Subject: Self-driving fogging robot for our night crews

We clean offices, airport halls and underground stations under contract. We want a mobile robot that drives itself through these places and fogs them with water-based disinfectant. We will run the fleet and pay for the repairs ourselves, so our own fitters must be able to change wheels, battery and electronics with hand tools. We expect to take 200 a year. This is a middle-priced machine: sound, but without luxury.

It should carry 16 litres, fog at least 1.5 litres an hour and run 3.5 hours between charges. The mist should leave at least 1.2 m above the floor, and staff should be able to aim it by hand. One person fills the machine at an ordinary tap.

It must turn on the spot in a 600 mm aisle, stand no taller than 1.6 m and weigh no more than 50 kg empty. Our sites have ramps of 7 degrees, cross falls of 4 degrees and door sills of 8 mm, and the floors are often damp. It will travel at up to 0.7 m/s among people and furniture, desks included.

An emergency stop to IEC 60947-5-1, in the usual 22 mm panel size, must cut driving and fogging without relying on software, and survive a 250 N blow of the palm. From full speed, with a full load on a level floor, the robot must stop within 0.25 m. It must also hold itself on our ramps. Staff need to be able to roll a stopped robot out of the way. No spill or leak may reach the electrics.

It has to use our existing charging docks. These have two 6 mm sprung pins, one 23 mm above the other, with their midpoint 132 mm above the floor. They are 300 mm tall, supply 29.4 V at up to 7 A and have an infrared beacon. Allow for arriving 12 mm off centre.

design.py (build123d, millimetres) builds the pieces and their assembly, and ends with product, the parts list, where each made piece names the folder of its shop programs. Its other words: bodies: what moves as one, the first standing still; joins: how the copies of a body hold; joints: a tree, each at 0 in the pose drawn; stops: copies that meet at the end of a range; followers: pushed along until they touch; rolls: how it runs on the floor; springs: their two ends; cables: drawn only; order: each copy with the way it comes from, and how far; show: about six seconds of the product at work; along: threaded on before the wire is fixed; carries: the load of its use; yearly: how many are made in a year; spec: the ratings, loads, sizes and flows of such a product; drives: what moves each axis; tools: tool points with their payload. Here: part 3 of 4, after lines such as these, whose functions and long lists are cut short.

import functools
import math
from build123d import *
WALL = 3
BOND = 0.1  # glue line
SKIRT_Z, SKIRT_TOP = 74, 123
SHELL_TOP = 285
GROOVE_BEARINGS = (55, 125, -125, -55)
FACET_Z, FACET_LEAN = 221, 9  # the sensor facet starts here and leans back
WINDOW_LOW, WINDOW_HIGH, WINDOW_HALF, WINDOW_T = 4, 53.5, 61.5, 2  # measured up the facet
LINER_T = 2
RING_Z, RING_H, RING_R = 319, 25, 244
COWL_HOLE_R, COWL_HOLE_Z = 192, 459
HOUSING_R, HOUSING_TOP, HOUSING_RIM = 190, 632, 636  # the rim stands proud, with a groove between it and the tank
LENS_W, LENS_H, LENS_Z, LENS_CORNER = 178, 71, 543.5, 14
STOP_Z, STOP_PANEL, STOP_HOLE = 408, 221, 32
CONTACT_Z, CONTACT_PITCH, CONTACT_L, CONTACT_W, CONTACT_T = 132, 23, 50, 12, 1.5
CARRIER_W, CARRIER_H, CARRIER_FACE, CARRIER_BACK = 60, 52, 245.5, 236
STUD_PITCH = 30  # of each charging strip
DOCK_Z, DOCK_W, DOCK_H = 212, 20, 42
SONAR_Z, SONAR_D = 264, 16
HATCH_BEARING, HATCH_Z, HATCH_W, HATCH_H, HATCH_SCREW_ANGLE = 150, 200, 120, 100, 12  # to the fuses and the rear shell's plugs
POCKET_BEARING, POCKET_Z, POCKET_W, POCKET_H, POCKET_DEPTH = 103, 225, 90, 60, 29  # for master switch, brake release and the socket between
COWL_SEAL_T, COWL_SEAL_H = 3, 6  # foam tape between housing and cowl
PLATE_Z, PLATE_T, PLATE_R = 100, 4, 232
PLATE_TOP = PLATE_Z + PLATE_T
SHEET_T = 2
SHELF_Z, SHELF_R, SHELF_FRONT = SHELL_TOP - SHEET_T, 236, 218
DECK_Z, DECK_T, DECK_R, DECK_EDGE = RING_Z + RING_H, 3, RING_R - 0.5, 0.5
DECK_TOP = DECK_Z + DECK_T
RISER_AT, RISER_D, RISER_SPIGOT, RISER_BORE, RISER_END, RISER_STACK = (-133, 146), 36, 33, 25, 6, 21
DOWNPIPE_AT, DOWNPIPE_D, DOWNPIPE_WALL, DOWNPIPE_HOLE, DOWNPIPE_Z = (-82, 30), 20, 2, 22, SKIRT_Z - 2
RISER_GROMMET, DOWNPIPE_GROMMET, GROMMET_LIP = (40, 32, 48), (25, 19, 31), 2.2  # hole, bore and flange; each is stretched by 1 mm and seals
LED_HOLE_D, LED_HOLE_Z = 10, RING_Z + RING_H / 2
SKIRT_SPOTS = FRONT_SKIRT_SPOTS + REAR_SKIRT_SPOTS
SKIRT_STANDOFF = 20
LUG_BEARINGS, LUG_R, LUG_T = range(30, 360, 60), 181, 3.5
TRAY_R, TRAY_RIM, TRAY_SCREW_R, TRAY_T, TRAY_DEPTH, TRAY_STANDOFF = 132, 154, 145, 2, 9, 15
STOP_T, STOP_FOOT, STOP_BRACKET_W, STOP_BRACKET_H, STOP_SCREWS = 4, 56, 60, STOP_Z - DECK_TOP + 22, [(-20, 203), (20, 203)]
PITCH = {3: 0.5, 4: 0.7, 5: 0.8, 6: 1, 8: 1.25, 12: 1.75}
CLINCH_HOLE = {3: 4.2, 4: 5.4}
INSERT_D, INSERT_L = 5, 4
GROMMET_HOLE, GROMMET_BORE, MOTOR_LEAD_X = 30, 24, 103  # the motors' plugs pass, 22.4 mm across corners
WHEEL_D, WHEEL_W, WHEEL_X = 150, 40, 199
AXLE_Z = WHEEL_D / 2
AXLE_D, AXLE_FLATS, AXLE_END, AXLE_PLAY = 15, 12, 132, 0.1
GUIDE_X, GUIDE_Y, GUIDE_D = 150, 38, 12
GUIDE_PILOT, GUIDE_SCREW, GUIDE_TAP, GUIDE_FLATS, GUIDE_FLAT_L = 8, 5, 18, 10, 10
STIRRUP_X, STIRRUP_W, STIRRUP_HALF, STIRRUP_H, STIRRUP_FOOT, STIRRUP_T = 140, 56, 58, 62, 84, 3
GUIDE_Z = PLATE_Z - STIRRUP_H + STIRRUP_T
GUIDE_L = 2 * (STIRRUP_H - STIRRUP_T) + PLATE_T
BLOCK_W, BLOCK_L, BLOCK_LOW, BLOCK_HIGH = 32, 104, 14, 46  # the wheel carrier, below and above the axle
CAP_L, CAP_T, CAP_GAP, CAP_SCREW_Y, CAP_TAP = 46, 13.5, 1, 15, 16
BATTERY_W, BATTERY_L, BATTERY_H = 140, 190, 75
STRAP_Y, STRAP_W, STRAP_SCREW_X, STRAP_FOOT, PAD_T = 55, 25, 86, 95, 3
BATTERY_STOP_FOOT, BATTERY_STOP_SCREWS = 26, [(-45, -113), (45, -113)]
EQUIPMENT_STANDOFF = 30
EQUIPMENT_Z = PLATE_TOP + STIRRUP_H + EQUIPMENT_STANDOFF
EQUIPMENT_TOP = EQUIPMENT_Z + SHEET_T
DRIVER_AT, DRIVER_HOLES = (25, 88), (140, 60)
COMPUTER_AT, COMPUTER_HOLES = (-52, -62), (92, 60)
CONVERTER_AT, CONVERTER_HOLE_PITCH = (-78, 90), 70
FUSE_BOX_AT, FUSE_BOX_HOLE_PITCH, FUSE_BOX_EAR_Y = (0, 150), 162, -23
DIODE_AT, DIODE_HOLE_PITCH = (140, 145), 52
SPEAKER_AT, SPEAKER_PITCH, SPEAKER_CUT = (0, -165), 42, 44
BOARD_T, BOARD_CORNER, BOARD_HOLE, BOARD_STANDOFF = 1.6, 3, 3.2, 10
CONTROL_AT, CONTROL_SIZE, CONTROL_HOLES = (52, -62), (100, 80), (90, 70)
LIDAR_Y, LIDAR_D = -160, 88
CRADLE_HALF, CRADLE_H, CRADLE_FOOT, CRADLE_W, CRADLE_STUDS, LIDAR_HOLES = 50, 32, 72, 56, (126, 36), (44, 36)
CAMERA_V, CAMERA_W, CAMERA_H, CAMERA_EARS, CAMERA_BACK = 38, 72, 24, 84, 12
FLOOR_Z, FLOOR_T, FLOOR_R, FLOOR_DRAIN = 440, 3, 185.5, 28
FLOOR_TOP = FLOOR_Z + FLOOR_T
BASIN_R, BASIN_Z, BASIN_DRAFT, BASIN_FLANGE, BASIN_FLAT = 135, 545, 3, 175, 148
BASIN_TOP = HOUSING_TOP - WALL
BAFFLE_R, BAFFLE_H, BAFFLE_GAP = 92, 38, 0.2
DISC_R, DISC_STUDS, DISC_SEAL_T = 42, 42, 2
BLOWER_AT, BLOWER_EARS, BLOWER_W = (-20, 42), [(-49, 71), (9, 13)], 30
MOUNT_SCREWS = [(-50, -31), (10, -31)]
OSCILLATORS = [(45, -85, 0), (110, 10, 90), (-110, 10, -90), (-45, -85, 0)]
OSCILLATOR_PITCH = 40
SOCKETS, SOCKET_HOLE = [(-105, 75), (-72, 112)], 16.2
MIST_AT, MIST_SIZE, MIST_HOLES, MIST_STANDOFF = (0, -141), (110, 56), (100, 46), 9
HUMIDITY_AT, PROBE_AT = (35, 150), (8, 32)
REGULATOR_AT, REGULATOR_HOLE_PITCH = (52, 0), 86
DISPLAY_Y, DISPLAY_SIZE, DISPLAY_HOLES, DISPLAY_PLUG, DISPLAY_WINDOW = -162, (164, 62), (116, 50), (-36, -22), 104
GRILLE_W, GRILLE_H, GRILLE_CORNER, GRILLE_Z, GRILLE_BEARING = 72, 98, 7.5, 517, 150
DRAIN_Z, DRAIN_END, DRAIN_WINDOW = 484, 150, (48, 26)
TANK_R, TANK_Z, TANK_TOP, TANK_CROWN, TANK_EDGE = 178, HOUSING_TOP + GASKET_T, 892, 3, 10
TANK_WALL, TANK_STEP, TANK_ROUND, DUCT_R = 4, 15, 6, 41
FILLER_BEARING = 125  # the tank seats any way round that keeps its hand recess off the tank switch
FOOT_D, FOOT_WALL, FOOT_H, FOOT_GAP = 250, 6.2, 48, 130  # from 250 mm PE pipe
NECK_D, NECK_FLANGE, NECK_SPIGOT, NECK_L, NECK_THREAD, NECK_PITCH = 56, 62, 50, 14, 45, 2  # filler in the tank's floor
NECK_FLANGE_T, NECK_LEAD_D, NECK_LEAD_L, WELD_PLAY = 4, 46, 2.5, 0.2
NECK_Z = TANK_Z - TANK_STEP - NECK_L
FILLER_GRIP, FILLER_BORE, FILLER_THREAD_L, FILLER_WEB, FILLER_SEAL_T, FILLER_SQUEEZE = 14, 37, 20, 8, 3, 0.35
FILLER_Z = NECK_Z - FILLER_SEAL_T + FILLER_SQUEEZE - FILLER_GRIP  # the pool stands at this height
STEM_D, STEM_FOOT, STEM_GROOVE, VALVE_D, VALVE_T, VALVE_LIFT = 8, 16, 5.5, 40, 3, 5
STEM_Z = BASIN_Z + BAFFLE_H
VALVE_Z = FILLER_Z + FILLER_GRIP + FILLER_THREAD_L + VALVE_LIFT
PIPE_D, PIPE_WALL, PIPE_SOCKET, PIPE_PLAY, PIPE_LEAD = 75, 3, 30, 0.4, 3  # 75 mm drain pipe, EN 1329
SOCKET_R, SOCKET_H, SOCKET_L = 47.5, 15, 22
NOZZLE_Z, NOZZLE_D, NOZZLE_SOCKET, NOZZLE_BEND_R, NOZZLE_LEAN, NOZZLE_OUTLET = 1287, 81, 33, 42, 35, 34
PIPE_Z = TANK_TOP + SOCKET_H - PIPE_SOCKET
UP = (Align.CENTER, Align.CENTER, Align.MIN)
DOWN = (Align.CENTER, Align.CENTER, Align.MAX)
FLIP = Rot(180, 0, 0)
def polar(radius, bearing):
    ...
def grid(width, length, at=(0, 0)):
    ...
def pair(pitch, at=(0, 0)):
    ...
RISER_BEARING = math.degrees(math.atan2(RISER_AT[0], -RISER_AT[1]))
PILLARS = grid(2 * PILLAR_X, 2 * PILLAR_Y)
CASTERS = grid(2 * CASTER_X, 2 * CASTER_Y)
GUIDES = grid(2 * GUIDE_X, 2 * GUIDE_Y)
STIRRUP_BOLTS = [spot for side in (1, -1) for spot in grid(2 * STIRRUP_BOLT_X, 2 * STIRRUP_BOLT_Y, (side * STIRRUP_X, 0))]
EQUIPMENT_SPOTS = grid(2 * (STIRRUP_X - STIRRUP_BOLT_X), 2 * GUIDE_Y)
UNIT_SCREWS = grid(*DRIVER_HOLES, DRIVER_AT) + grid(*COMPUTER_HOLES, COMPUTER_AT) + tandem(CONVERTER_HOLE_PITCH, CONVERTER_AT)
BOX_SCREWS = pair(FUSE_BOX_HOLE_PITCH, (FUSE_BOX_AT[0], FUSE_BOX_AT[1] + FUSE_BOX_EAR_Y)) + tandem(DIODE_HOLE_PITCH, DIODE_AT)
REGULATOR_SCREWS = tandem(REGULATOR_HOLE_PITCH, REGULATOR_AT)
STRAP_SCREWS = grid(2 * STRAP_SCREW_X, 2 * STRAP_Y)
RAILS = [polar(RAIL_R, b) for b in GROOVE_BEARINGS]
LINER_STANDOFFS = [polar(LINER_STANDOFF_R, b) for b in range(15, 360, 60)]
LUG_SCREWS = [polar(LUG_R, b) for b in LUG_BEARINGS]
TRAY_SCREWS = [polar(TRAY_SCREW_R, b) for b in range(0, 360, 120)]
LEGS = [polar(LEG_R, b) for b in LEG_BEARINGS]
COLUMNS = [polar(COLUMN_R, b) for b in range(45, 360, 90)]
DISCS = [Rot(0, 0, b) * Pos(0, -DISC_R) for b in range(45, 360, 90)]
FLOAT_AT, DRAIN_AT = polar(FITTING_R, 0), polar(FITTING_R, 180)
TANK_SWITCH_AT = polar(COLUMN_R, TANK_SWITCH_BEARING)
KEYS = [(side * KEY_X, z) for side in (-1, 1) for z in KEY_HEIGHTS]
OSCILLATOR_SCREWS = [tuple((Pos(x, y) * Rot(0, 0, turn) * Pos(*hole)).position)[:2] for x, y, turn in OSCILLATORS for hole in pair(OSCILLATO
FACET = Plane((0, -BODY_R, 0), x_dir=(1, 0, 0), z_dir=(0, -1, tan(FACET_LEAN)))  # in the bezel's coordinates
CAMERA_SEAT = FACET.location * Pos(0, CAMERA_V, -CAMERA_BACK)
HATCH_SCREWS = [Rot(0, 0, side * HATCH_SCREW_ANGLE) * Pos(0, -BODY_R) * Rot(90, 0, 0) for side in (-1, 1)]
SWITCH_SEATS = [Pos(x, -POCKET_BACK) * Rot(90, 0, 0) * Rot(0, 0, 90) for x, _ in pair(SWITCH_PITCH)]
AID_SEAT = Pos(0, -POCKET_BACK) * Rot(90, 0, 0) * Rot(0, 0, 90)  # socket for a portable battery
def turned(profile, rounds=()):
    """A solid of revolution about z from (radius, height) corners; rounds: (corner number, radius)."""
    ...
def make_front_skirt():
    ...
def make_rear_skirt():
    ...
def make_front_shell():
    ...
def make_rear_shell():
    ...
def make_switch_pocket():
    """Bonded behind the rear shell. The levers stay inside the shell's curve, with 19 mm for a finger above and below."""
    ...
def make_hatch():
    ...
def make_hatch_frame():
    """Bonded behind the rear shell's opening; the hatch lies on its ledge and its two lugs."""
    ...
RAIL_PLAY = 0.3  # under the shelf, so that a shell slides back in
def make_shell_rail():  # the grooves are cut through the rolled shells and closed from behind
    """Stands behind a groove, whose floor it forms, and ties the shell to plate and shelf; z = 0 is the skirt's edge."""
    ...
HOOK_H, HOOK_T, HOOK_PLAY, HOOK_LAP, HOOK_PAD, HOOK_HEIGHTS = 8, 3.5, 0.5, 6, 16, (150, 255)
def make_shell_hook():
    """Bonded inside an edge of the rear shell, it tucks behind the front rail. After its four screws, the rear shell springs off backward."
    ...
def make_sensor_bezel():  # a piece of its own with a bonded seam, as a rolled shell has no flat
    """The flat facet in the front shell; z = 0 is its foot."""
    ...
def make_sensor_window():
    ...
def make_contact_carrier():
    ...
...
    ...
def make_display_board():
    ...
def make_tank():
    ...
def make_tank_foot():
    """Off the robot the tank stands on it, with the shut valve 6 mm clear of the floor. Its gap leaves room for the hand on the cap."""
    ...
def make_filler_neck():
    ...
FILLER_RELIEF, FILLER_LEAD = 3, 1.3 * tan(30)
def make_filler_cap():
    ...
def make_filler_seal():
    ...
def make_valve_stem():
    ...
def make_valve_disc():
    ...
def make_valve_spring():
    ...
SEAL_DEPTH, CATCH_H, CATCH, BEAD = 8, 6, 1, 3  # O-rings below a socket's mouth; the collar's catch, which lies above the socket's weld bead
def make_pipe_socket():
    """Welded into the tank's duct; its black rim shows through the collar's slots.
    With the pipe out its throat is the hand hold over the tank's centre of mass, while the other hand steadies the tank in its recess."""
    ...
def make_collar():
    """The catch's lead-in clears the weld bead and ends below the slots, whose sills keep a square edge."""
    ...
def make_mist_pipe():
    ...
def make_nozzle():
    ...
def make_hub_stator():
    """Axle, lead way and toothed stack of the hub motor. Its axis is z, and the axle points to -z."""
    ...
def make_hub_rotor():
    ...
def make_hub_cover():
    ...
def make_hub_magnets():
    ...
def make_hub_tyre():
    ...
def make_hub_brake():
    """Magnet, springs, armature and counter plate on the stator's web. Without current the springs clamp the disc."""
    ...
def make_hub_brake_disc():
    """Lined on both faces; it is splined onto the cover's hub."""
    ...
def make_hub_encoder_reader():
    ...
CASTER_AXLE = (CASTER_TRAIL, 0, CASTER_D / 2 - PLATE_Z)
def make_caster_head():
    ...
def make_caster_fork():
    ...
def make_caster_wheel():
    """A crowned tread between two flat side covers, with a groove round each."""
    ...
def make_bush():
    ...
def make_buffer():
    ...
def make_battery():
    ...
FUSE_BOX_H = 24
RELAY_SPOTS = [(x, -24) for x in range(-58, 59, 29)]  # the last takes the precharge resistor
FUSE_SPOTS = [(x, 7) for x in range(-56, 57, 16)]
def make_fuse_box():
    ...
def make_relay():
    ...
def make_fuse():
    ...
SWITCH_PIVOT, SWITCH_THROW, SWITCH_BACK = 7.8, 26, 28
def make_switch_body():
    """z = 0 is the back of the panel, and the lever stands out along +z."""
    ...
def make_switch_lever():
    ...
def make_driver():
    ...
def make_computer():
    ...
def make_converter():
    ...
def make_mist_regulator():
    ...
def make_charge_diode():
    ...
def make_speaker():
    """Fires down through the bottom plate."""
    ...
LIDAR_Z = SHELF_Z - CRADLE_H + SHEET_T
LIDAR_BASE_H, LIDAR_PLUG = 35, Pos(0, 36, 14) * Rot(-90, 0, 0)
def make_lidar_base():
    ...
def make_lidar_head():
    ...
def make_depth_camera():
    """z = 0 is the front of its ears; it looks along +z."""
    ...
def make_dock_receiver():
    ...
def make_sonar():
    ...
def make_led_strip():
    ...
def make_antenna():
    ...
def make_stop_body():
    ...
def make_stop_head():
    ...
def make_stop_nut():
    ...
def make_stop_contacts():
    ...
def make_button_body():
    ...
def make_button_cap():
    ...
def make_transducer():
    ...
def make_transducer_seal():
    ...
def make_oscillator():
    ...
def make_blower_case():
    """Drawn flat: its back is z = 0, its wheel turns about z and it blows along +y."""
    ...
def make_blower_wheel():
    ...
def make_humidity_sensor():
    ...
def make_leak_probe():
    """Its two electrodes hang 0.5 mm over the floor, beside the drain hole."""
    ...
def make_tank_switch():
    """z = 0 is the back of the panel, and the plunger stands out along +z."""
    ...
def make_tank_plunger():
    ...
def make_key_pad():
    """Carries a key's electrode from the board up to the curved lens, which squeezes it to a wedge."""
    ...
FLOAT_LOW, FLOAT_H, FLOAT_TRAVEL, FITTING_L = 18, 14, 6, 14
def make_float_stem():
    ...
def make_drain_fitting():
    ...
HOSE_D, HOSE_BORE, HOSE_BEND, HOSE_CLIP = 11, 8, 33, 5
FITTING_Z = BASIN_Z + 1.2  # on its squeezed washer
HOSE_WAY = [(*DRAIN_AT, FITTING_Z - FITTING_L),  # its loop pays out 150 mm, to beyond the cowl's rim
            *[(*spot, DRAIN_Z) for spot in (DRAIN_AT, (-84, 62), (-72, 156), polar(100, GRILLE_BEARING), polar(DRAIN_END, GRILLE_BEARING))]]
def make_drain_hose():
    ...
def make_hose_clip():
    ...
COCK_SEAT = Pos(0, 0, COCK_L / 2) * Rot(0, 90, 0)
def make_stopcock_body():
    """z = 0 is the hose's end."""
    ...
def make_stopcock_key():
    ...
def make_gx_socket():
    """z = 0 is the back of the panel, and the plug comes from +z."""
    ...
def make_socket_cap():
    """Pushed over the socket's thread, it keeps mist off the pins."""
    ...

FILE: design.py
def make_gx_plug():
    with BuildPart() as body:
        add(turned([(0, 1), (6.45, 1), (6.45, 11.5), (8, 11.5), (8, 5.5), (9.5, 5.5), (9.5, 15), (8.5, 15), (8.5, 30), (6, 34), (6, 40), (0, 40)]))
        with Locations((0, 6, 1)):
            Box(2.4, 1.6, 9.5, align=UP, mode=Mode.SUBTRACT)
    return body.part


TERMINAL_T, TERMINAL_END = 0.8, Pos(9, 0, 12)


def make_ring_terminal():
    with BuildPart() as terminal:
        with BuildSketch():
            Circle(4.2)
            Rectangle(TERMINAL_END.position.X, 4, align=(Align.MIN, Align.CENTER))
            Circle(2.15, mode=Mode.SUBTRACT)
        extrude(amount=TERMINAL_T)
        with Locations(TERMINAL_END):
            Cylinder(2.5, TERMINAL_END.position.Z, align=DOWN)
    return terminal.part


def make_grommet(sizes, panel):
    hole, bore, flange = (size / 2 for size in sizes)
    return turned([(bore, -GROMMET_LIP), (flange, -GROMMET_LIP), (flange, 0), (hole, 0), (hole, panel), (flange, panel), (flange, panel + GROMMET_LIP), (bore, panel + GROMMET_LIP)],
                  [(corner, 0.9) for corner in (0, 1, 2, 5, 6, 7)])


def make_cable_bushing():
    hole, bore = GROMMET_HOLE / 2, GROMMET_BORE / 2 + 0.5
    return turned([(bore, -7), (hole - 0.8, -7), (hole, -5), (hole, 0), (hole + 2, 0), (hole + 2, 2), (bore, 2)], [(6, 1.5)])


def make_pipe_seal():
    with BuildPart() as seal:
        Torus(PIPE_D / 2 + 1, 1)
    return seal.part


# ---------------------------------------------------------------- standard fasteners

CAP_HEAD = {4: (7, 4, 3), 6: (10, 6, 5)}  # head diameter, height and key, ISO 4762
BUTTON_HEAD = {3: (5.7, 1.65, 2), 4: (7.6, 2.2, 2.5), 6: (10.5, 3.3, 4)}  # ISO 7380
FLANGE_HEAD = {5: (11.8, 5.4, 8), 6: (14.2, 6.6, 10)}  # DIN 6921
LOCK_NUT = {4: (7, 3.2, 5), 6: (10, 5.2, 7), 8: (13, 6.8, 9.2), 12: (18, 10.8, 14.4)}  # flats, hexagon and whole height


def make_screw(size, length, heads=BUTTON_HEAD):
    across, height, key = heads[size]
    crown = [(across / 2, height - 0.1 * size), (across / 2 - 0.1 * size, height)] if heads is CAP_HEAD else [(across / 2, 0.15 * height), (0.4 * across, 0.6 * height), (0.23 * across, height)]
    with BuildPart() as screw:
        add(turned([(0, -length), (0.4 * size, -length), (size / 2, 0.1 * size - length), (size / 2, 0), (across / 2, 0), *crown, (0, height)]))
        with BuildSketch(Plane.XY.offset(height)):
            RegularPolygon(key / 2, 6, major_radius=False)
        extrude(amount=-0.55 * height, mode=Mode.SUBTRACT)
    return screw.part


def make_flange_bolt(size, length):
    flange, height, flats = FLANGE_HEAD[size]
    with BuildPart() as bolt:
        add(turned([(0, -length), (0.4 * size, -length), (size / 2, PITCH[size] - length), (size / 2, 0), (flange / 2, 0), (flange / 2, 1), (flats / 2 - 0.1, 2), (0, 2)]))
        with BuildSketch():
            RegularPolygon(flats / 2, 6, major_radius=False)
        extrude(amount=height)
    return bolt.part


def make_tapping_screw(length):
    with BuildPart() as screw:
        add(turned([(0, -length), (0.3, -length), (1.45, 2.3 - length), (1.45, 0), (2.75, 0), (2.75, 1.4), (1.8, 2.4), (0, 2.4)]))
        with Locations((0, 0, 2.4)):
            Box(3, 0.7, 2.6, mode=Mode.SUBTRACT)
            Box(0.7, 3, 2.6, mode=Mode.SUBTRACT)
    return screw.part


def make_nut(size, flats, height, whole=0):
    with BuildPart() as nut:
        with BuildSketch():
            RegularPolygon(flats / 2, 6, major_radius=False)
        extrude(amount=height)
        if whole:
            Cylinder(0.46 * flats, whole, align=UP)
        Cylinder(size / 2, 4 * height, align=UP, mode=Mode.SUBTRACT)
    return nut.part


def make_standoff(size, length):
    """Male-female: the stud points to -z."""
    with BuildPart() as standoff:
        with BuildSketch():
            RegularPolygon({3: 5.5, 4: 7}[size] / 2, 6, major_radius=False)
        extrude(amount=length)
        Cylinder(size / 2, 2 * size, align=DOWN)
        with Locations((0, 0, length)):
            Cylinder(size / 2, 2 * size, align=DOWN, mode=Mode.SUBTRACT)
    return standoff.part


def make_clinch_nut(size):
    across, height = {3: (6.3, 1.5), 4: (7.9, 2)}[size]
    return turned([(size / 2, -0.9), (CLINCH_HOLE[size] / 2, -0.9), (CLINCH_HOLE[size] / 2, 0), (across / 2, 0), (across / 2, height), (size / 2, height)])


def make_stud(length):
    return turned([(0, 0), (2, 0), (2, length - 0.5), (1.55, length), (0, length)])


def make_insert():
    return turned([(2, 0), (INSERT_D / 2, 0), (INSERT_D / 2, -INSERT_L), (2, -INSERT_L)])


# ---------------------------------------------------------------- places

SIDES = {"left": Rot(0, 0, 0), "right": Rot(0, 0, 180)}
HUBS = [side * Pos(WHEEL_X, 0, AXLE_Z) * Rot(0, 90, 0) for side in SIDES.values()]
BLOCKS = [side * Pos(GUIDE_X, 0, AXLE_Z) for side in SIDES.values()]
SWIVELS = [Pos(x, y, PLATE_Z) * Rot(0, 0, math.copysign(90, y)) for x, y in CASTERS]
REAR = Rot(0, 0, 180)
BEZEL = Pos(0, 0, FACET_Z)
CAMERA = BEZEL * CAMERA_SEAT
HATCH = Pos(0, 0, HATCH_Z) * Rot(0, 0, HATCH_BEARING)
POCKET = Pos(0, 0, POCKET_Z) * Rot(0, 0, POCKET_BEARING)
RELEASE, SWITCH = (POCKET * seat for seat in SWITCH_SEATS)
AID = POCKET * AID_SEAT
LEVER = Pos(0, 0, SWITCH_PIVOT) * Rot(0, -SWITCH_THROW / 2, 0)
STRIPS = [Pos(0, CARRIER_FACE + CONTACT_T, CONTACT_Z + s * CONTACT_PITCH / 2) * Rot(90, 0, 0) for s in (1, -1)]
STRIP_BACK = CARRIER_FACE + CONTACT_T - CARRIER_BACK
NUT_H, LOCK_WASHER_T = 3.2, 0.9
TERMINALS = [strip * Pos(-STUD_PITCH / 2, 0, STRIP_BACK + NUT_H) for strip in STRIPS]  # each lies between two nuts, so that no plastic bears its contact pressure
CRADLE = Pos(0, LIDAR_Y, SHELF_Z) * Rot(0, 0, 90) * FLIP
STOP = Pos(0, STOP_PANEL, STOP_Z) * Rot(-90, 0, 0)
BUTTON = Pos(0, 0, DECK_TOP) * BUTTON_SEAT
ANTENNA_AT = polar(208, 240)
CONTROL_Z = EQUIPMENT_TOP + BOARD_STANDOFF
DISPLAY = Pos(0, DISPLAY_Y, LENS_Z) * Rot(90, 0, 0)
MIST_Z = FLOOR_TOP + MIST_STANDOFF
MOUNT = Pos(0, 0, FLOOR_TOP)
BLOWER = MOUNT * Pos(BLOWER_AT[0], -BLOWER_W / 2, BLOWER_AT[1]) * Rot(0, 0, 180) * Rot(90, 0, 0)
BASIN_UNDER = BASIN_Z - WALL
FILLER_AT, TANK_TURN = polar(BAFFLE_R, FILLER_BEARING), Rot(0, 0, FILLER_BEARING - 90)
TANK_SWITCH = Pos(*TANK_SWITCH_AT, BASIN_TOP - WALL)
COCK = Rot(0, 0, GRILLE_BEARING) * Pos(0, -DRAIN_END, DRAIN_Z) * Rot(90, 0, 0)


def spread(spots, z, turn=Rot(0, 0, 0)):
    return [Pos(x, y, z) * turn for x, y in spots]


def copies(part, places):
    return [place * part for place in places]


def point(place, *local):
    return [round(v, 2) for v in (place * Pos(*local)).position]


def pointing(place, *local):
    return [round(v, 4) for v in (place * Pos(*local)).position - place.position]


def named(piece, *numbers):
    """Names of copies: all up to one number, or from a first to a last."""
    return [f"{piece}-{k}" for k in range(numbers[0] if len(numbers) > 1 else 1, numbers[-1] + 1)]

if __name__ == "__main__":
    lock_nut = {size: make_nut(size, *LOCK_NUT[size]) for size in LOCK_NUT}
    assembly = Compound(children=[
        Pos(0, 0, PLATE_Z) * make_bottom_plate(),  # Bottom plate-1
        *copies(make_pillar(), spread(PILLARS, PLATE_TOP)),  # Pillar
        *copies(make_screw(6, 16), spread(PILLARS, PLATE_Z, FLIP)),  # Pillar screw
        *copies(make_cable_bushing(), spread(pair(2 * MOTOR_LEAD_X), PLATE_TOP)),  # Cable bushing
        *copies(make_stirrup(), [side * Pos(STIRRUP_X, 0, z) * turn for side in SIDES.values() for z, turn in ((PLATE_Z, FLIP), (PLATE_TOP, Rot(0, 0, 0)))]),  # Stirrup
        *copies(make_screw(6, 20), spread(STIRRUP_BOLTS, PLATE_Z - STIRRUP_T, FLIP)),  # Stirrup bolt
        *copies(lock_nut[6], spread(STIRRUP_BOLTS, PLATE_TOP + STIRRUP_T)),  # Stirrup nut
        *copies(make_guide_post(), spread(GUIDES[::-1], GUIDE_Z)),  # Guide post
        *copies(make_flange_bolt(GUIDE_SCREW, 16), spread(GUIDES[::-1], GUIDE_Z - STIRRUP_T, FLIP) + spread(GUIDES[::-1], GUIDE_Z + GUIDE_L + STIRRUP_T)),  # Guide screw
        *copies(make_rebound_washer(), spread(GUIDES[::-1], GUIDE_Z)),  # Rebound washer
        *copies(make_suspension_spring(), spread(GUIDES[::-1], AXLE_Z + BLOCK_HIGH)),  # Suspension spring
        *copies(make_buffer(), [side * Pos(GUIDE_X, 0, GUIDE_Z + GUIDE_L) for side in SIDES.values()]),  # Bump buffer
        *copies(lock_nut[8], [side * Pos(GUIDE_X, 0, PLATE_TOP + STIRRUP_H) for side in SIDES.values()]),  # Buffer nut
        *copies(make_wheel_carrier(), BLOCKS),  # Wheel carrier
        *copies(make_bush(), [block * Pos(0, y, z) * turn for block in BLOCKS for z, turn in ((BLOCK_HIGH, Rot(0, 0, 0)), (-BLOCK_LOW, FLIP)) for y in (-GUIDE_Y, GUIDE_Y)]),  # Guide bush
        *copies(make_axle_cap(), BLOCKS),  # Axle cap
        *copies(make_screw(6, 25, CAP_HEAD), [block * Pos(0, y, -CAP_GAP / 2 - CAP_T) * FLIP for block in BLOCKS for y in (-CAP_SCREW_Y, CAP_SCREW_Y)]),  # Axle cap screw
        *copies(make_hub_stator(), HUBS),  # Hub stator
        *copies(make_hub_encoder_reader(), HUBS),  # Hub encoder reader
        *copies(make_hub_brake(), HUBS),  # Hub brake
        *copies(make_hub_brake_disc(), HUBS),  # Hub brake disc
        *copies(ring(20.4, AXLE_D, 9), [hub * Pos(0, 0, z) for hub in HUBS for z in (-19, 7)]),  # Hub bearing inner ring
        *copies(ring(32, 20.5, 9), [hub * Pos(0, 0, z) for hub in HUBS for z in (-19, 7)]),  # Hub bearing outer ring
        *copies(make_hub_rotor(), HUBS),  # Hub rotor
        *copies(make_hub_cover(), HUBS),  # Hub cover
        *copies(make_hub_magnets(), HUBS),  # Hub magnets
        *copies(ring(60, 44, 3), [hub * Pos(0, 0, -16) for hub in HUBS]),  # Hub encoder ring
        *copies(make_hub_tyre(), HUBS),  # Hub tyre
        *copies(make_caster_head(), SWIVELS),  # Caster head
        *copies(make_caster_fork(), SWIVELS),  # Caster fork
        *copies(make_caster_wheel(), [swivel * Location(CASTER_AXLE, (90, 0, 0)) for swivel in SWIVELS]),  # Caster wheel
        *copies(lock_nut[12], spread(CASTERS, PLATE_TOP)),  # Caster nut
        Pos(0, 0, PLATE_TOP) * make_battery_tray(),  # Battery tray-1
        Pos(0, 0, PLATE_TOP + SHEET_T) * make_battery(),  # Battery-1
        *copies(make_battery_pad(), spread([(0, -STRAP_Y), (0, STRAP_Y)], PLATE_TOP + SHEET_T + BATTERY_H - 1)),  # Battery pad
        *copies(make_battery_strap(), spread([(0, -STRAP_Y), (0, STRAP_Y)], PLATE_TOP + SHEET_T, Rot(0, 0, 90))),  # Battery strap
        *copies(make_screw(4, 10), spread(STRAP_SCREWS, PLATE_TOP + 2 * SHEET_T) + spread(BOX_SCREWS, PLATE_TOP + 4) + spread(BATTERY_STOP_SCREWS, PLATE_TOP + SHEET_T)),  # Plate screw
        Pos(0, BATTERY_STOP_Y, PLATE_TOP) * make_battery_stop(),  # Battery stop-1
        Pos(*DIODE_AT, PLATE_TOP) * make_charge_diode(),  # Charge diode-1
        Pos(*FUSE_BOX_AT, PLATE_TOP) * make_fuse_box(),  # Fuse box-1
        *copies(make_relay(), [Pos(*FUSE_BOX_AT) * place for place in spread(RELAY_SPOTS[:-1], PLATE_TOP + FUSE_BOX_H)]),  # Relay
        Pos(*FUSE_BOX_AT) * Pos(*RELAY_SPOTS[-1], PLATE_TOP + FUSE_BOX_H) * make_relay(),  # Precharge resistor-1
        *copies(make_fuse(), [Pos(*FUSE_BOX_AT) * place for place in spread(FUSE_SPOTS, PLATE_TOP + FUSE_BOX_H)]),  # Fuse
        Pos(*SPEAKER_AT, PLATE_TOP) * make_speaker(),  # Speaker-1
        *copies(make_screw(3, 8), spread(grid(SPEAKER_PITCH, SPEAKER_PITCH, SPEAKER_AT), PLATE_TOP + 3)),  # Speaker screw
        *copies(make_standoff(4, EQUIPMENT_STANDOFF), spread(EQUIPMENT_SPOTS[::-1], PLATE_TOP + STIRRUP_H)),  # Equipment standoff
        *copies(make_nut(4, 7, NUT_H), spread(EQUIPMENT_SPOTS[::-1], PLATE_TOP + STIRRUP_H - STIRRUP_T, FLIP)),  # Standoff nut
        Pos(0, 0, EQUIPMENT_Z) * make_equipment_plate(),  # Equipment plate-1
        *copies(make_screw(4, 8), spread(EQUIPMENT_SPOTS, EQUIPMENT_TOP)),  # Equipment screw
        *copies(make_grommet((GROMMET_HOLE, GROMMET_BORE, 37), SHEET_T), spread(pair(2 * MOTOR_LEAD_X), EQUIPMENT_Z)),  # Equipment grommet
        *copies(make_clinch_nut(3), spread(UNIT_SCREWS, EQUIPMENT_Z, FLIP)),  # Unit nut
        Pos(*DRIVER_AT, EQUIPMENT_TOP) * make_driver(),  # Servo driver-1
        Pos(*COMPUTER_AT, EQUIPMENT_TOP) * make_computer(),  # Computer-1
        Pos(*CONVERTER_AT, EQUIPMENT_TOP) * make_converter(),  # Converter-1
        *copies(make_screw(3, 8), spread(UNIT_SCREWS, EQUIPMENT_TOP + 3)),  # Unit screw
        *copies(ring(CLINCH_HOLE[3], 3, BOARD_STANDOFF + SHEET_T), spread(grid(*CONTROL_HOLES, CONTROL_AT), EQUIPMENT_Z) + spread(grid(*MIST_HOLES, MIST_AT), FLOOR_Z)),  # Board standoff
        Pos(*CONTROL_AT, CONTROL_Z) * make_control_board(),  # Control board-1
        *copies(make_screw(3, 8), spread(grid(*CONTROL_HOLES, CONTROL_AT), CONTROL_Z + BOARD_T) + spread(grid(*MIST_HOLES, MIST_AT), MIST_Z + BOARD_T)),  # Board screw
        Pos(0, 0, SKIRT_TOP) * make_front_shell(),  # Front shell-1
        Pos(0, 0, SKIRT_TOP) * make_rear_shell(),  # Rear shell-1
        *copies(make_shell_rail(), [Pos(0, 0, SKIRT_TOP) * Rot(0, 0, b) for b in GROOVE_BEARINGS]),  # Shell rail
        *copies(make_shell_hook(), [Pos(0, 0, z) * Rot(0, 0, side * GROOVE_BEARINGS[0]) * Rot(0, 90 - 90 * side, 0) * Pos(0, 0, -HOOK_H / 2) for side in (1, -1) for z in HOOK_HEIGHTS]),  # Shell hook
        *copies(make_insert(), spread(RAILS, PLATE_TOP, FLIP) + spread(RAILS, SHELF_Z - RAIL_PLAY)),  # Rail insert
        *copies(make_screw(4, 10), spread(RAILS, PLATE_Z, FLIP) + spread(RAILS, SHELL_TOP + LINER_T)),  # Rail screw
        HATCH * make_hatch_frame(),  # Hatch frame-1
        *copies(make_insert(), [HATCH * screw * Pos(0, 0, -WALL - BOND) for screw in HATCH_SCREWS]),  # Hatch insert
        HATCH * make_hatch(),  # Hatch-1
        *copies(make_screw(4, 8), [HATCH * screw for screw in HATCH_SCREWS]),  # Hatch screw
        POCKET * make_switch_pocket(),  # Switch pocket-1
        SWITCH * make_switch_body(),  # Switch body-1
        SWITCH * LEVER * make_switch_lever(),  # Switch lever-1
        SWITCH * Pos(0, 0, WALL) * make_nut(12, 14, 2.5),  # Switch nut-1
        RELEASE * make_switch_body(),  # Release body-1
        RELEASE * LEVER * make_switch_lever(),  # Release lever-1
        RELEASE * Pos(0, 0, WALL) * make_nut(12, 14, 2.5),  # Release nut-1
        AID * make_gx_socket(),  # Release socket-1
        AID * make_socket_cap(),  # Socket cap-1
        BEZEL * make_sensor_bezel(),  # Sensor bezel-1
        BEZEL * FACET.offset(-WINDOW_T).location * make_sensor_window(),  # Sensor window-1
        CAMERA * make_depth_camera(),  # Depth camera-1
        *copies(make_tapping_screw(9.5), [CAMERA * place for place in spread(pair(CAMERA_EARS), -2, FLIP)]),  # Camera screw
        Pos(0, 0, CONTACT_Z) * REAR * make_contact_carrier(),  # Contact carrier-1
        *copies(make_charging_strip(), STRIPS),  # Charging strip
        *copies(make_stud(25), [strip * Pos(x, 0) for strip in STRIPS for x, _ in pair(STUD_PITCH)]),  # Strip stud
        *copies(make_nut(4, 7, NUT_H), [strip * Pos(x, 0, STRIP_BACK) for strip in STRIPS for x, _ in pair(STUD_PITCH)]),  # Strip nut
        *copies(make_ring_terminal(), TERMINALS),  # Ring terminal
        *copies(ring(7.6, 4.1, LOCK_WASHER_T), [terminal * Pos(0, 0, TERMINAL_T) for terminal in TERMINALS]),  # Terminal washer
        *copies(make_nut(4, 7, NUT_H), [terminal * Pos(0, 0, TERMINAL_T + LOCK_WASHER_T) for terminal in TERMINALS]),  # Terminal nut
        Pos(0, 0, DOCK_Z) * REAR * make_dock_receiver(),  # Dock receiver-1
        Pos(0, 0, SONAR_Z) * REAR * make_sonar(),  # Rear sonar-1
        *copies(make_standoff(4, SKIRT_STANDOFF), spread(SKIRT_SPOTS, PLATE_Z, FLIP)),  # Skirt standoff
        Pos(0, 0, SKIRT_Z) * make_front_skirt(),  # Front skirt-1
        Pos(0, 0, SKIRT_Z) * make_rear_skirt(),  # Rear skirt-1
        *copies(make_screw(4, 10), spread(SKIRT_SPOTS, PLATE_Z - SKIRT_STANDOFF - WALL, FLIP)),  # Skirt screw
        Pos(0, 0, SHELF_Z) * make_lidar_shelf(),  # Lidar shelf-1
        *copies(make_stud(12), spread(grid(*CRADLE_STUDS, (0, LIDAR_Y)), SHELL_TOP, FLIP)),  # Cradle stud
        CRADLE * make_lidar_cradle(),  # Lidar cradle-1
        *copies(lock_nut[4], spread(grid(*CRADLE_STUDS, (0, LIDAR_Y)), SHELF_Z - SHEET_T, FLIP)),  # Cradle nut
        Pos(0, LIDAR_Y, LIDAR_Z) * make_lidar_base(),  # Lidar base-1
        Pos(0, LIDAR_Y, LIDAR_Z + LIDAR_BASE_H) * make_lidar_head(),  # Lidar head-1
        *copies(make_screw(3, 8), spread(grid(*LIDAR_HOLES, (0, LIDAR_Y)), LIDAR_Z - SHEET_T, FLIP)),  # Lidar screw
        Pos(0, 0, SHELL_TOP) * make_slot_floor(),  # Slot floor-1
        *copies(make_slot_post(), spread(PILLARS, SHELL_TOP)),  # Slot post
        Pos(*RISER_AT, SHELL_TOP) * Rot(0, 0, RISER_BEARING) * make_cable_riser(),  # Cable riser-1
        Pos(0, 0, RING_Z - LINER_T) * make_slot_ceiling(),  # Slot ceiling-1
        Pos(0, 0, RING_Z) * make_light_ring(),  # Light ring-1
        Pos(0, 0, RING_Z) * Rot(0, 0, RISER_BEARING) * make_led_band(),  # LED band-1
        Pos(0, 0, LED_HOLE_Z - 5) * Rot(0, 0, RISER_BEARING) * make_led_strip(),  # LED strip-1
        *copies(make_standoff(3, RING_H), spread(LINER_STANDOFFS, DECK_Z, FLIP)),  # Ceiling standoff
        *copies(make_screw(3, 6), spread(LINER_STANDOFFS, RING_Z - LINER_T, FLIP)),  # Ceiling screw
        Pos(0, 0, DECK_Z) * make_deck(),  # Deck-1
        Pos(*RISER_AT, DECK_Z) * make_grommet(RISER_GROMMET, DECK_T),  # Riser grommet-1
        Pos(*DOWNPIPE_AT, DECK_Z) * make_grommet(DOWNPIPE_GROMMET, DECK_T),  # Downpipe grommet-1
        *copies(make_screw(6, 70, CAP_HEAD), spread(PILLARS, DECK_TOP)),  # Deck screw
        *copies(make_atomizer_leg(), spread(LEGS, DECK_TOP)),  # Atomizer leg
        *copies(make_screw(6, 16), spread(LEGS, DECK_Z, FLIP)),  # Leg screw
        *copies(make_standoff(3, TRAY_STANDOFF), spread(TRAY_SCREWS, DECK_TOP)),  # Tray standoff
        Pos(0, 0, DRIP_RIM - TRAY_DEPTH) * make_drip_tray(),  # Drip tray-1
        Pos(*DOWNPIPE_AT, DOWNPIPE_Z) * make_downpipe(),  # Downpipe-1
        *copies(make_screw(3, 6), spread(TRAY_SCREWS, DRIP_RIM)),  # Tray screw
        Pos(*ANTENNA_AT, DECK_TOP) * make_antenna(),  # Antenna-1
        Pos(0, STOP_PANEL, DECK_TOP) * make_stop_bracket(),  # Stop bracket-1
        *copies(make_screw(4, 16), spread(STOP_SCREWS, DECK_TOP + STOP_T)),  # Bracket screw
        *copies(lock_nut[4], spread(STOP_SCREWS, DECK_Z, FLIP)),  # Bracket nut
        Pos(0, 0, DECK_TOP) * make_cowl(),  # Cowl-1
        *copies(make_cowl_lug(), [Pos(0, 0, DECK_TOP) * Rot(0, 0, b) for b in LUG_BEARINGS]),  # Cowl lug
        *copies(make_screw(3, 8), spread(LUG_SCREWS, DECK_TOP + LUG_T)),  # Lug screw
        STOP * make_stop_body(),  # Stop body-1
        STOP * make_stop_head(),  # Stop head-1
        STOP * Pos(0, 0, SHEET_T - STOP_T) * make_stop_nut(),  # Stop nut-1
        STOP * make_stop_contacts(),  # Stop contacts-1
        BUTTON * make_button_body(),  # Button body-1
        BUTTON * make_button_cap(),  # Button cap-1
        BUTTON * Pos(0, 0, -WALL - 3.4) * make_nut(22, 25, 3),  # Button nut-1
        Pos(0, 0, FLOOR_Z) * make_atomizer_floor(),  # Atomizer floor-1
        Pos(0, 0, FLOOR_Z) * make_floor_seal(),  # Floor seal-1
        *copies(make_flange_bolt(6, 16), spread(LEGS, FLOOR_TOP)),  # Floor bolt
        Pos(*MIST_AT, MIST_Z) * make_mist_board(),  # Mist board-1
        Pos(*HUMIDITY_AT, FLOOR_TOP) * make_humidity_sensor(),  # Humidity sensor-1
        Pos(*PROBE_AT, FLOOR_TOP) * make_leak_probe(),  # Leak probe-1
        Pos(*REGULATOR_AT, FLOOR_TOP) * make_mist_regulator(),  # Mist regulator-1
        SLEEVE * make_hose_guide(),  # Hose guide-1
        *copies(make_tapping_screw(9.5), spread(SLEEVE_SCREWS, FLOOR_Z, FLIP)),  # Hose guide screw
        *copies(make_column(), spread(COLUMNS, FLOOR_TOP)),  # Column
        *copies(make_screw(4, 12), spread(COLUMNS, FLOOR_Z, FLIP)),  # Column screw
        *copies(make_oscillator(), [Pos(x, y, FLOOR_TOP) * Rot(0, 0, turn) for x, y, turn in OSCILLATORS]),  # Oscillator
        *copies(make_screw(3, 10), spread(OSCILLATOR_SCREWS, FLOOR_Z, FLIP)),  # Oscillator screw
        *copies(make_clinch_nut(4), [MOUNT * place for place in spread(MOUNT_SCREWS + REGULATOR_SCREWS, -FLOOR_T, FLIP)]),  # Mount nut
        MOUNT * make_blower_mount(),  # Blower mount-1
        *copies(make_screw(4, 10), [MOUNT * place for place in spread(MOUNT_SCREWS, LUG_T) + spread(REGULATOR_SCREWS, 4)]),  # Mount screw
        BLOWER * make_blower_case(),  # Blower case-1
        BLOWER * make_blower_wheel(),  # Blower wheel-1
        *copies(make_tapping_screw(9.5), [MOUNT * Pos(x, 3 - BLOWER_W / 2, z) * Rot(-90, 0, 0) for x, z in BLOWER_EARS]),  # Blower screw
        Pos(*SOCKETS[0], FLOOR_TOP) * FLIP * make_gx_socket(),  # Power socket-1
        Pos(*SOCKETS[1], FLOOR_TOP) * FLIP * make_gx_socket(),  # Signal socket-1
        *copies(make_nut(16, 18, 2), spread(SOCKETS, FLOOR_Z, FLIP) + [AID * Pos(0, 0, WALL)]),  # Socket nut
        Pos(*SOCKETS[0], FLOOR_TOP) * FLIP * make_gx_plug(),  # Power plug-1
        Pos(*SOCKETS[1], FLOOR_TOP) * FLIP * make_gx_plug(),  # Signal plug-1
        Pos(0, 0, BASIN_Z) * make_basin(),  # Basin-1
        Pos(0, 0, BASIN_Z) * make_slosh_baffle(),  # Slosh baffle-1
        Pos(0, 0, BASIN_Z) * make_air_riser(),  # Air riser-1
        *copies(make_transducer_seal(), [Pos(0, 0, BASIN_Z) * disc for disc in DISCS]),  # Transducer seal
        *copies(make_transducer(), [Pos(0, 0, BASIN_Z + DISC_SEAL_T - 0.3) * disc for disc in DISCS]),  # Transducer
        *copies(lock_nut[4], spread(DISC_STUD_SPOTS, BASIN_UNDER, FLIP)),  # Transducer nut
        *copies(ring(18, 10, 1.5), spread([FLOAT_AT, DRAIN_AT], BASIN_Z)),  # Fitting seal
        Pos(*FLOAT_AT, FITTING_Z) * make_float_stem(),  # Float stem-1
        Pos(*FLOAT_AT, FITTING_Z + FLOAT_LOW) * ring(24, 8.5, FLOAT_H),  # Float-1
        Pos(*DRAIN_AT, FITTING_Z) * make_drain_fitting(),  # Drain fitting-1
        Pos(0, 0, 0) * make_drain_hose(),  # Drain hose-1
        *copies(make_hose_clip(), [end * Pos(0, 0, -2) * FLIP for end in (Pos(*HOSE_WAY[0]), COCK)]),  # Hose clip
        COCK * make_stopcock_body(),  # Stopcock body-1
        COCK * COCK_SEAT * make_stopcock_key(),  # Stopcock key-1
        *copies(make_nut(10, 14, 4), spread([FLOAT_AT, DRAIN_AT], BASIN_UNDER, FLIP)),  # Fitting nut
        TANK_SWITCH * make_tank_switch(),  # Tank switch-1
        TANK_SWITCH * make_tank_plunger(),  # Tank plunger-1
        TANK_SWITCH * Pos(0, 0, WALL) * make_nut(12, 14, 2.5),  # Tank switch nut-1
        Pos(0, 0, FLOOR_Z) * make_housing(),  # Housing-1
        Pos(0, 0, BASIN_TOP) * make_housing_top(),  # Housing top-1
        Pos(0, 0, COWL_HOLE_Z - COWL_SEAL_H) * make_cowl_seal(),  # Cowl seal-1
        Pos(0, 0, LENS_Z) * make_display_frame(),  # Display frame-1
        Pos(0, -HOUSING_R, LENS_Z) * make_display_lens(),  # Display lens-1
        DISPLAY * make_display_board(),  # Display board-1
        *copies(make_key_pad(), [DISPLAY * Pos(x, z, BOARD_T) * Rot(0, 0, 180 * (x < 0)) for x, z in KEYS]),  # Key pad
        *copies(make_tapping_screw(9.5), [DISPLAY * place for place in spread(grid(*DISPLAY_HOLES), 0, FLIP)]),  # Display screw
        Pos(0, 0, GRILLE_Z) * Rot(0, 0, GRILLE_BEARING) * make_air_grille(),  # Air grille-1
        *copies(make_screw(4, 16), spread(COLUMNS, HOUSING_TOP)),  # Housing screw
        Pos(0, 0, HOUSING_TOP) * make_tank_gasket(),  # Tank gasket-1
        Pos(0, 0, BASIN_TOP) * make_basin_seal(),  # Basin seal-1
        Pos(0, 0, TANK_Z) * TANK_TURN * make_tank(),  # Tank-1
        Pos(0, 0, TANK_Z - TANK_STEP - FOOT_H) * TANK_TURN * make_tank_foot(),  # Tank foot-1
        Pos(*FILLER_AT, NECK_Z) * make_filler_neck(),  # Filler neck-1
        Pos(*FILLER_AT, FILLER_Z + FILLER_GRIP) * make_filler_seal(),  # Filler seal-1
        Pos(*FILLER_AT, FILLER_Z) * make_filler_cap(),  # Filler cap-1
        Pos(*FILLER_AT, STEM_Z) * make_valve_stem(),  # Valve stem-1
        Pos(*FILLER_AT, VALVE_Z) * make_valve_disc(),  # Valve disc-1
        Pos(*FILLER_AT, STEM_Z + VALVE_T) * make_valve_spring(),  # Valve spring-1
        Pos(0, 0, TANK_TOP) * make_pipe_socket(),  # Pipe socket-1
        Pos(0, 0, TANK_TOP) * make_collar(),  # Collar-1
        *copies(make_pipe_seal(), [Pos(0, 0, TANK_TOP + SOCKET_H - SEAL_DEPTH), Pos(0, 0, NOZZLE_Z + SEAL_DEPTH)]),  # Pipe seal
        Pos(0, 0, PIPE_Z) * make_mist_pipe(),  # Mist pipe-1
        Pos(0, 0, NOZZLE_Z) * make_nozzle(),  # Nozzle-1
    ])

# ---------------------------------------------------------------- pieces

def made(material, finish, *names):
    return {name: {"folder": name.lower().replace(" ", "_"), "material": material, "finish": finish} for name in names}


def standard(size, *names, finish="stainless steel"):
    return {name: {"bought": size, "finish": finish} for name in names}


def unit(title, material, finish, grams, *threads):
    return {"bought": title, "material": material, "finish": finish, "grams": grams, **({"threads": list(threads)} if threads else {})}


def thread(male, size, start, end, pitch=None, at=(0, 0)):
    return {"male": male, "d": size, "pitch": pitch or PITCH[size], "from": [*at, start], "to": [*at, end]}


def standoff(size, length, grams):
    title = f"brass hexagon spacer M{size} x {length}, male-female"
    return unit(title, "brass", "brass", grams, thread(True, size, 0, -2 * size), thread(False, size, length, length - 2 * size))


HUB = "brushless hub servo motor 150 mm, 24 V 100 W, 7 N m, 1024-pulse encoder, spring-applied brake 4 N m, IP65"
CASTER = "swivel castor 75 x 30, stem M12 x 25, 60 kg"
LIDAR = "360 degree lidar with brushless scan motor, 25 m, 5 V 2.5 W"
FAN = "centrifugal blower 75 x 30 with brushless motor, 24 V 5 W"
STOP_BUTTON = "emergency stop button 22 mm, 30 mm head, twist release, 2 NC"
PUSH_BUTTON = "latching push button M22 with green lit lens, 24 V 5 A"
MASTER_SWITCH = "toggle switch M12, on-off, 30 A 32 V DC"
RELEASE_SWITCH = "toggle switch M12, two-pole changeover, 10 A 32 V DC"
PLUNGER_SWITCH = "sealed plunger switch M12 with return spring, 1 NO, 1 A 30 V DC, IP67"
STOPCOCK = "quarter-turn stopcock with barbs for 8 mm hose, PP"
FLOAT_SWITCH = "float switch M10, PP, reed contact 0.5 A"
WHITE, BLACK = "white plastic", "black plastic"

PIECES = {
    **made("ABS", WHITE, "Front shell", "Rear shell", "Hatch", "Cowl", "Housing", "Housing top", "Shell rail", "Shell hook", "Cowl lug"),
    **made("ABS", "#7c858c plastic", "Front skirt", "Rear skirt"),
    **made("ABS", BLACK, "Slot floor", "Slot ceiling"),
    **made("PA12", "white paint", "Sensor bezel", "Contact carrier", "Switch pocket", "Air grille", "Collar", "Nozzle"),
    **made("PA12", "grey plastic", "Display frame", "Blower mount", "Hatch frame", "Hose guide"),
    **made("acrylic", "#8fe9f5 plastic", "Light ring"),
    **made("acrylic", "#15171a plastic", "Display lens", "Sensor window"),
    **made("mild steel S235", "black paint", "Bottom plate", "Lidar shelf", "Deck", "Stirrup", "Stop bracket"),
    **made("steel DC01", "zinc steel", "Battery tray", "Battery strap", "Battery stop", "Lidar cradle"),
    **made("free-cutting steel 11SMnPb30", "zinc steel", "Pillar"),
    **made("free-cutting steel 11SMnPb30", "blackened steel", "Slot post"),
    **made("stainless steel 303", "stainless steel", "Guide post"),
    **made("aluminium 6061-T6", "anodised aluminium", "Wheel carrier", "Axle cap", "Atomizer leg", "Column"),
    **made("aluminium 5052-H32", "aluminium", "Equipment plate", "Atomizer floor", "LED band"),
    **made("brass C260", "brass", "Charging strip"),
    **made("acetal (POM)", BLACK, "Cable riser"),
    **made("PP", "#e8e8e2 plastic", "Basin", "Drip tray", "Slosh baffle", "Air riser", "Filler cap"),
    **made("PP", BLACK, "Downpipe"),
    **made("HDPE", WHITE, "Tank", "Tank foot", "Filler neck"),
    **made("HDPE", BLACK, "Pipe socket"),
    **made("PVC", WHITE, "Mist pipe"),
    **made("stainless steel 316", "stainless steel", "Valve stem"),
    **made("silicone", "#c8c8c8 rubber", "Filler seal", "Valve disc"),
    **made("rubber EPDM", "#c8c8c8 rubber", "Tank gasket"),
    **made("rubber NR", "black rubber", "Rebound washer"),
    **made("foam", "black foam", "Battery pad"),
    **made("spring steel", "blackened steel", "Suspension spring"),
    **made("stainless steel 304", "stainless steel", "Valve spring"),
    **made("FR4", "green", "Control board", "Mist board", "Display board"),
    "Hub stator": unit(HUB, "steel", "steel", 1050),
    "Hub encoder reader": unit(HUB, "pbt", BLACK, 2),
    "Hub brake": unit(HUB, "steel", "zinc steel", 410),
    "Hub brake disc": unit(HUB, "steel", "steel", 40),
    "Hub bearing inner ring": unit(HUB, "steel", "steel", 10),
    "Hub bearing outer ring": unit(HUB, "steel", "steel", 20),
    "Hub rotor": unit(HUB, "steel", "#34363a paint", 660),
    "Hub cover": unit(HUB, "aluminium", "#55585b paint", 90),
    "Hub magnets": unit(HUB, "neodymium", "nickel", 210),
    "Hub encoder ring": unit(HUB, "ferrite", "black ferrite", 15),
    "Hub tyre": unit(HUB, "rubber", "black rubber", 270),
    "Caster head": unit(CASTER, "steel", "blackened steel", 75, thread(True, 12, 0, 25)),
    "Caster fork": unit(CASTER, "steel", "black paint", 160),
    "Caster wheel": unit(CASTER, "rubber", "black rubber", 125),
    "Guide bush": unit("flanged plain bush 12 x 14 x 15, flange 20, plastic", "filled pa6 with solid lubricant", "dark grey plastic", 1.1),
    "Bump buffer": unit("rubber bump stop 30 x 30, stud M8 x 20", "rubber", "black rubber", 42, thread(True, 8, 0, 20)),
    "Battery": unit("lithium-ion battery pack 7S 25.9 V 26 Ah with protection board and thermistor", "pvc", "#2b5fb0 plastic", 3400),
    "Fuse box": unit("fuse and relay box, 8 blade fuses, 5 relay sockets, negative bus, 40 A", "pa6", BLACK, 310),
    "Charge diode": unit("potted ideal-diode module, 60 V 15 A, 0.04 V drop", "aluminium", "aluminium", 35),
    "Precharge resistor": unit("plug-in power resistor 22 ohm 10 W for a relay socket", "aluminium", "aluminium", 30),
    "Switch body": unit(MASTER_SWITCH, "bakelite", BLACK, 20, thread(True, 12, 0.5, 12, 1)),
    "Switch lever": unit(MASTER_SWITCH, "brass", "chrome", 5.5),
    "Switch nut": unit(MASTER_SWITCH, "brass", "nickel", 1.2, thread(False, 12, 0, 2.5, 1)),
    "Release body": unit(RELEASE_SWITCH, "bakelite", BLACK, 20, thread(True, 12, 0.5, 12, 1)),
    "Release lever": unit(RELEASE_SWITCH, "brass", "chrome", 5.5),
    "Release nut": unit(RELEASE_SWITCH, "brass", "nickel", 1.2, thread(False, 12, 0, 2.5, 1)),
    "Tank switch": unit(PLUNGER_SWITCH, "pbt", BLACK, 10, thread(True, 12, 0.5, 6, 1)),
    "Tank plunger": unit(PLUNGER_SWITCH, "pbt", BLACK, 0.6),
    "Tank switch nut": unit(PLUNGER_SWITCH, "stainless steel 316", "stainless steel", 1.1, thread(False, 12, 0, 2.5, 1)),
    "Relay": unit("plug-in relay, coil 24 V 1.6 W, contact 40 A", "pa6", "dark grey plastic", 35),
    "Fuse": unit("blade fuse ATO 32 V: 25, 20, 10, 7.5, 3, 2, 2 and 1 A", "pa6", "yellow plastic", 1.5),
    "Servo driver": unit("dual hub servo driver 24 V, 2 x 15 A, two brake outputs, RS485", "aluminium", "black paint", 420),
    "Computer": unit("fanless navigation computer 12 V 15 W with Wi-Fi", "aluminium", "anodised aluminium", 380),
    "Converter": unit("potted DC converter 24 V to 12 V, 3 A", "aluminium", "aluminium", 110),
    "Mist regulator": unit("potted buck-boost DC converter, 18-36 V to 24 V, 5 A, IP67", "aluminium", "aluminium", 260),
    "Speaker": unit("full-range loudspeaker 52 x 52 x 33, 8 ohm, 5 W", "zinc steel", "zinc steel", 104),
    "Lidar base": unit(LIDAR, "pc", BLACK, 140, *[thread(False, 3, 0, 8, at=spot) for spot in grid(*LIDAR_HOLES)]),
    "Lidar head": unit(LIDAR, "pc", BLACK, 80),
    "Depth camera": unit("wide-angle time-of-flight depth camera, field 120 by 90 degrees, USB, 5 V 2 W", "aluminium", "dark grey paint", 70),
    "Dock receiver": unit("infrared dock receiver 5 V", "pc", "#202226 plastic", 15),
    "Rear sonar": unit("ultrasonic range sensor 16 mm, 5 V", "pbt", "#dcdcdc plastic", 10),
    "LED strip": unit("self-adhesive LED strip, cyan, 24 V 7 W, 1.4 m", "silicone", "#8fe9f5 plastic", 45),
    "Antenna": unit("self-adhesive Wi-Fi puck antenna", "abs", BLACK, 20),
    "Stop body": unit(STOP_BUTTON, "pa6", BLACK, 14, thread(True, 22, -13, -0.5, 1.5)),
    "Stop head": unit(STOP_BUTTON, "pa6", "#b01e24 plastic", 9),
    "Stop nut": unit(STOP_BUTTON, "pa6", "grey plastic", 4, thread(False, 22, -SHEET_T - 6, -SHEET_T, 1.5)),
    "Stop contacts": unit(STOP_BUTTON, "pa6", "grey plastic", 28),
    "Button body": unit(PUSH_BUTTON, "stainless steel 304", "#cfe8c0 plastic", 29, thread(True, 22, 0, -16, 1)),
    "Button cap": unit(PUSH_BUTTON, "pc", "#2f5a24 plastic", 2),
    "Button nut": unit(PUSH_BUTTON, "brass", "nickel", 5, thread(False, 22, 0, 3, 1)),
    "Oscillator": unit("atomizer oscillator board on heat sink, 24 V 22 W, 1.7 MHz", "aluminium", "aluminium", 85, *[thread(False, 3, 0, 9, at=spot) for spot in pair(OSCILLATOR_PITCH)]),
    "Transducer": unit("ultrasonic atomizer head, 20 mm glazed disc, 1.7 MHz, 0.5 L/h", "stainless steel 316", "stainless steel", 35, *[thread(True, 4, -2, -13, at=spot) for spot in pair(DISC_STUDS)]),
    "Transducer seal": unit("atomizer head gasket, FKM", "rubber FKM", "black rubber", 3),
    "Blower case": unit(FAN, "pbt", BLACK, 65),
    "Blower wheel": unit(FAN, "pbt", BLACK, 25),
    "Humidity sensor": unit("self-adhesive humidity and temperature sensor in a vented case, I2C, 5 V", "abs", WHITE, 4),
    "Leak probe": unit("self-adhesive leak probe with two stainless electrodes", "abs", WHITE, 4),
    "Key pad": unit("self-adhesive conductive foam pad 8 x 10 x 12", "foam", "grey foam", 0.1),
    "Cowl seal": unit("self-adhesive closed-cell EPDM foam tape 6 x 3, 1.2 m", "foam", "#c8c8c8 foam", 3),
    "Basin seal": unit("hollow D profile 8 x 8, wall 1, soft closed-cell EPDM sponge, 20 N/m at 25 %, 0.9 m", "foam", "black foam", 7),
    "Floor seal": unit("EPDM edge channel for 3 mm sheet, 1.2 m", "rubber EPDM", "black rubber", 34),
    "Float stem": unit(FLOAT_SWITCH, "pp", WHITE, 8, thread(True, 10, -14, 0, 1.5)),
    "Float": unit(FLOAT_SWITCH, "pp", WHITE, 4),
    "Drain fitting": unit("bulkhead hose fitting M10 for 8 mm hose, PP", "pp", WHITE, 3, thread(True, 10, -14, 0, 1.5)),
    "Drain hose": {**unit("silicone hose 8 x 11, 330 long", "silicone", "#e0e0dc rubber", 17), "flexible": True, "tube": HOSE_D},
    "Hose clip": {**unit("single-ear hose clip 11 mm", "stainless steel 304", "stainless steel", 1), "set": True},  # it slides on open, and its ear is then crimped
    "Fitting nut": unit("plastic panel nut M10", "pp", WHITE, 1, thread(False, 10, 0, 4, 1.5)),
    "Fitting seal": unit("sealing washer 10 x 18 x 1.5, FKM", "rubber FKM", "black rubber", 0.5),
    "Stopcock body": unit(STOPCOCK, "pp", WHITE, 3.5),
    "Stopcock key": unit(STOPCOCK, "pp", WHITE, 2),
    "Power socket": unit("keyed round panel socket M16, 2 pins, 10 A", "zinc alloy", "nickel", 12, thread(True, 16, 0, 11.5, 1)),
    "Signal socket": unit("keyed round panel socket M16, 4 pins, 5 A", "zinc alloy", "nickel", 12, thread(True, 16, 0, 11.5, 1)),
    "Release socket": unit("keyed round panel socket M16, 2 pins, 10 A", "zinc alloy", "nickel", 12, thread(True, 16, 0, 11.5, 1)),
    "Socket cap": unit("rubber dust cap for an M16 panel socket", "rubber EPDM", "black rubber", 1.4),
    "Socket nut": unit("panel nut M16 x 1", "brass", "nickel", 1.4, thread(False, 16, 0, 2, 1)),
    "Power plug": unit("keyed round cable plug M16 with cable clamp, 2 contacts, 10 A", "zinc alloy", "nickel", 23, thread(False, 16, 5.5, 11.5, 1)),
    "Signal plug": unit("keyed round cable plug M16 with cable clamp, 4 contacts, 5 A", "zinc alloy", "nickel", 23, thread(False, 16, 5.5, 11.5, 1)),
    "Ring terminal": unit("angled crimp ring terminal M4 for 1.5 mm2", "copper", "blue plastic", 1),
    "Terminal washer": unit("spring lock washer M4, DIN 127 B, 4.1 x 7.6 x 0.9", "zinc steel", "zinc steel", 0.19),
    "Floor bolt": unit("hex flange bolt M6 x 16, class 8.8, zinc plated, DIN 6921", "steel, class 8.8", "zinc steel", 8.2, thread(True, 6, -2, -16)),
    "Guide screw": unit("hex flange bolt M5 x 16, class 8.8, zinc plated, DIN 6921", "steel, class 8.8", "zinc steel", 4.9, thread(True, GUIDE_SCREW, -1.6, -16)),
    "Cable bushing": unit("push-in nylon cable bushing for a 30 mm hole", "pa6", BLACK, 2.5),
    "Equipment grommet": {**unit("rubber grommet for a 30 mm hole, 30 x 24, 2 mm panel", "rubber", "black rubber", 4.2), "flexible": True},
    "Riser grommet": {**unit("rubber grommet for a 40 mm hole, 40 x 32, 3 mm panel, EPDM", "rubber EPDM", "black rubber", 7), "flexible": True},
    "Downpipe grommet": {**unit("rubber grommet for a 25 mm hole, 25 x 19, 3 mm panel, EPDM", "rubber EPDM", "black rubber", 3.3), "flexible": True},
    "Equipment standoff": standoff(4, EQUIPMENT_STANDOFF, 11),
    "Skirt standoff": standoff(4, SKIRT_STANDOFF, 7.2),
    "Tray standoff": standoff(3, TRAY_STANDOFF, 2.2),
    "Ceiling standoff": standoff(3, RING_H, 5.6),
    # Screws and studs without a lock nut go in with medium thread locker, except next to plastics
    **standard("ISO7380 M6x16", "Pillar screw", "Leg screw"),
    **standard("ISO7380 M6x20", "Stirrup bolt"),
    **standard("ISO4762 M6x25", "Axle cap screw"),
    **standard("ISO4762 M6x70", "Deck screw"),
    **standard("ISO7380 M4x8", "Equipment screw", "Hatch screw"),
    **standard("ISO7380 M4x10", "Plate screw", "Skirt screw", "Mount screw"),
    **standard("ISO7380 M4x12", "Column screw"),
    **standard("ISO7380 M4x10", "Rail screw", finish="blackened stainless steel"),
    **standard("ISO7380 M4x16", "Housing screw", "Bracket screw"),
    **standard("ISO7380 M3x6", "Ceiling screw", "Tray screw", finish="blackened stainless steel"),
    **standard("ISO7380 M3x8", "Speaker screw", "Unit screw", "Board screw", "Lidar screw", "Lug screw"),
    **standard("ISO7380 M3x10", "Oscillator screw"),
    **standard("TAPPING 2.9x9.5", "Camera screw", "Blower screw", "Display screw", "Hose guide screw"),
    **standard("ISO10511 M4", "Cradle nut", "Transducer nut", "Bracket nut"),
    **standard("ISO7040 M6", "Stirrup nut"),
    **standard("ISO7040 M8", "Buffer nut"),
    **standard("ISO7040 M12", "Caster nut"),
    **standard("ISO4032 M4", "Strip nut", "Terminal nut", "Standoff nut"),
    **standard("STUD M4x12", "Cradle stud"),
    **standard("STUD M4x25", "Strip stud"),
    **standard("CLINCH M3", "Unit nut"),
    **standard("CLINCH M4", "Mount nut"),
    **standard("STANDOFF M3x12", "Board standoff"),
    **standard("INSERT M4x4", "Rail insert", "Hatch insert", finish="brass"),
    "Pipe seal": {"bought": "ORING 75x2", "material": "silicone", "finish": "#c8c8c8 rubber"},  # 50 Shore A, so that a hand turns the nozzle
}
PIECES["Filler neck"]["threads"] = [thread(False, NECK_THREAD, NECK_LEAD_L, NECK_L + TANK_WALL, NECK_PITCH)]
PIECES["Filler cap"]["threads"] = [thread(True, NECK_THREAD, FILLER_GRIP + FILLER_RELIEF, FILLER_GRIP + FILLER_THREAD_L, NECK_PITCH)]


# ---------------------------------------------------------------- what moves

def hinge(name, on, moves, at, axis, **more):
    return {"name": name, "type": "hinge", "on": on, "moves": moves, "at": list(at), "axis": list(axis), **more}


def slide(name, on, moves, at, axis, reach, **more):
    return {"name": name, "type": "slide", "on": on, "moves": moves, "at": list(at), "axis": list(axis), "range": list(reach), **more}


Z = [0, 0, 1]
TANK_LIFT = 100
BODIES = {"frame": ["Bottom plate-1"]}
JOINTS, STOPS, DRIVES = [], [], []
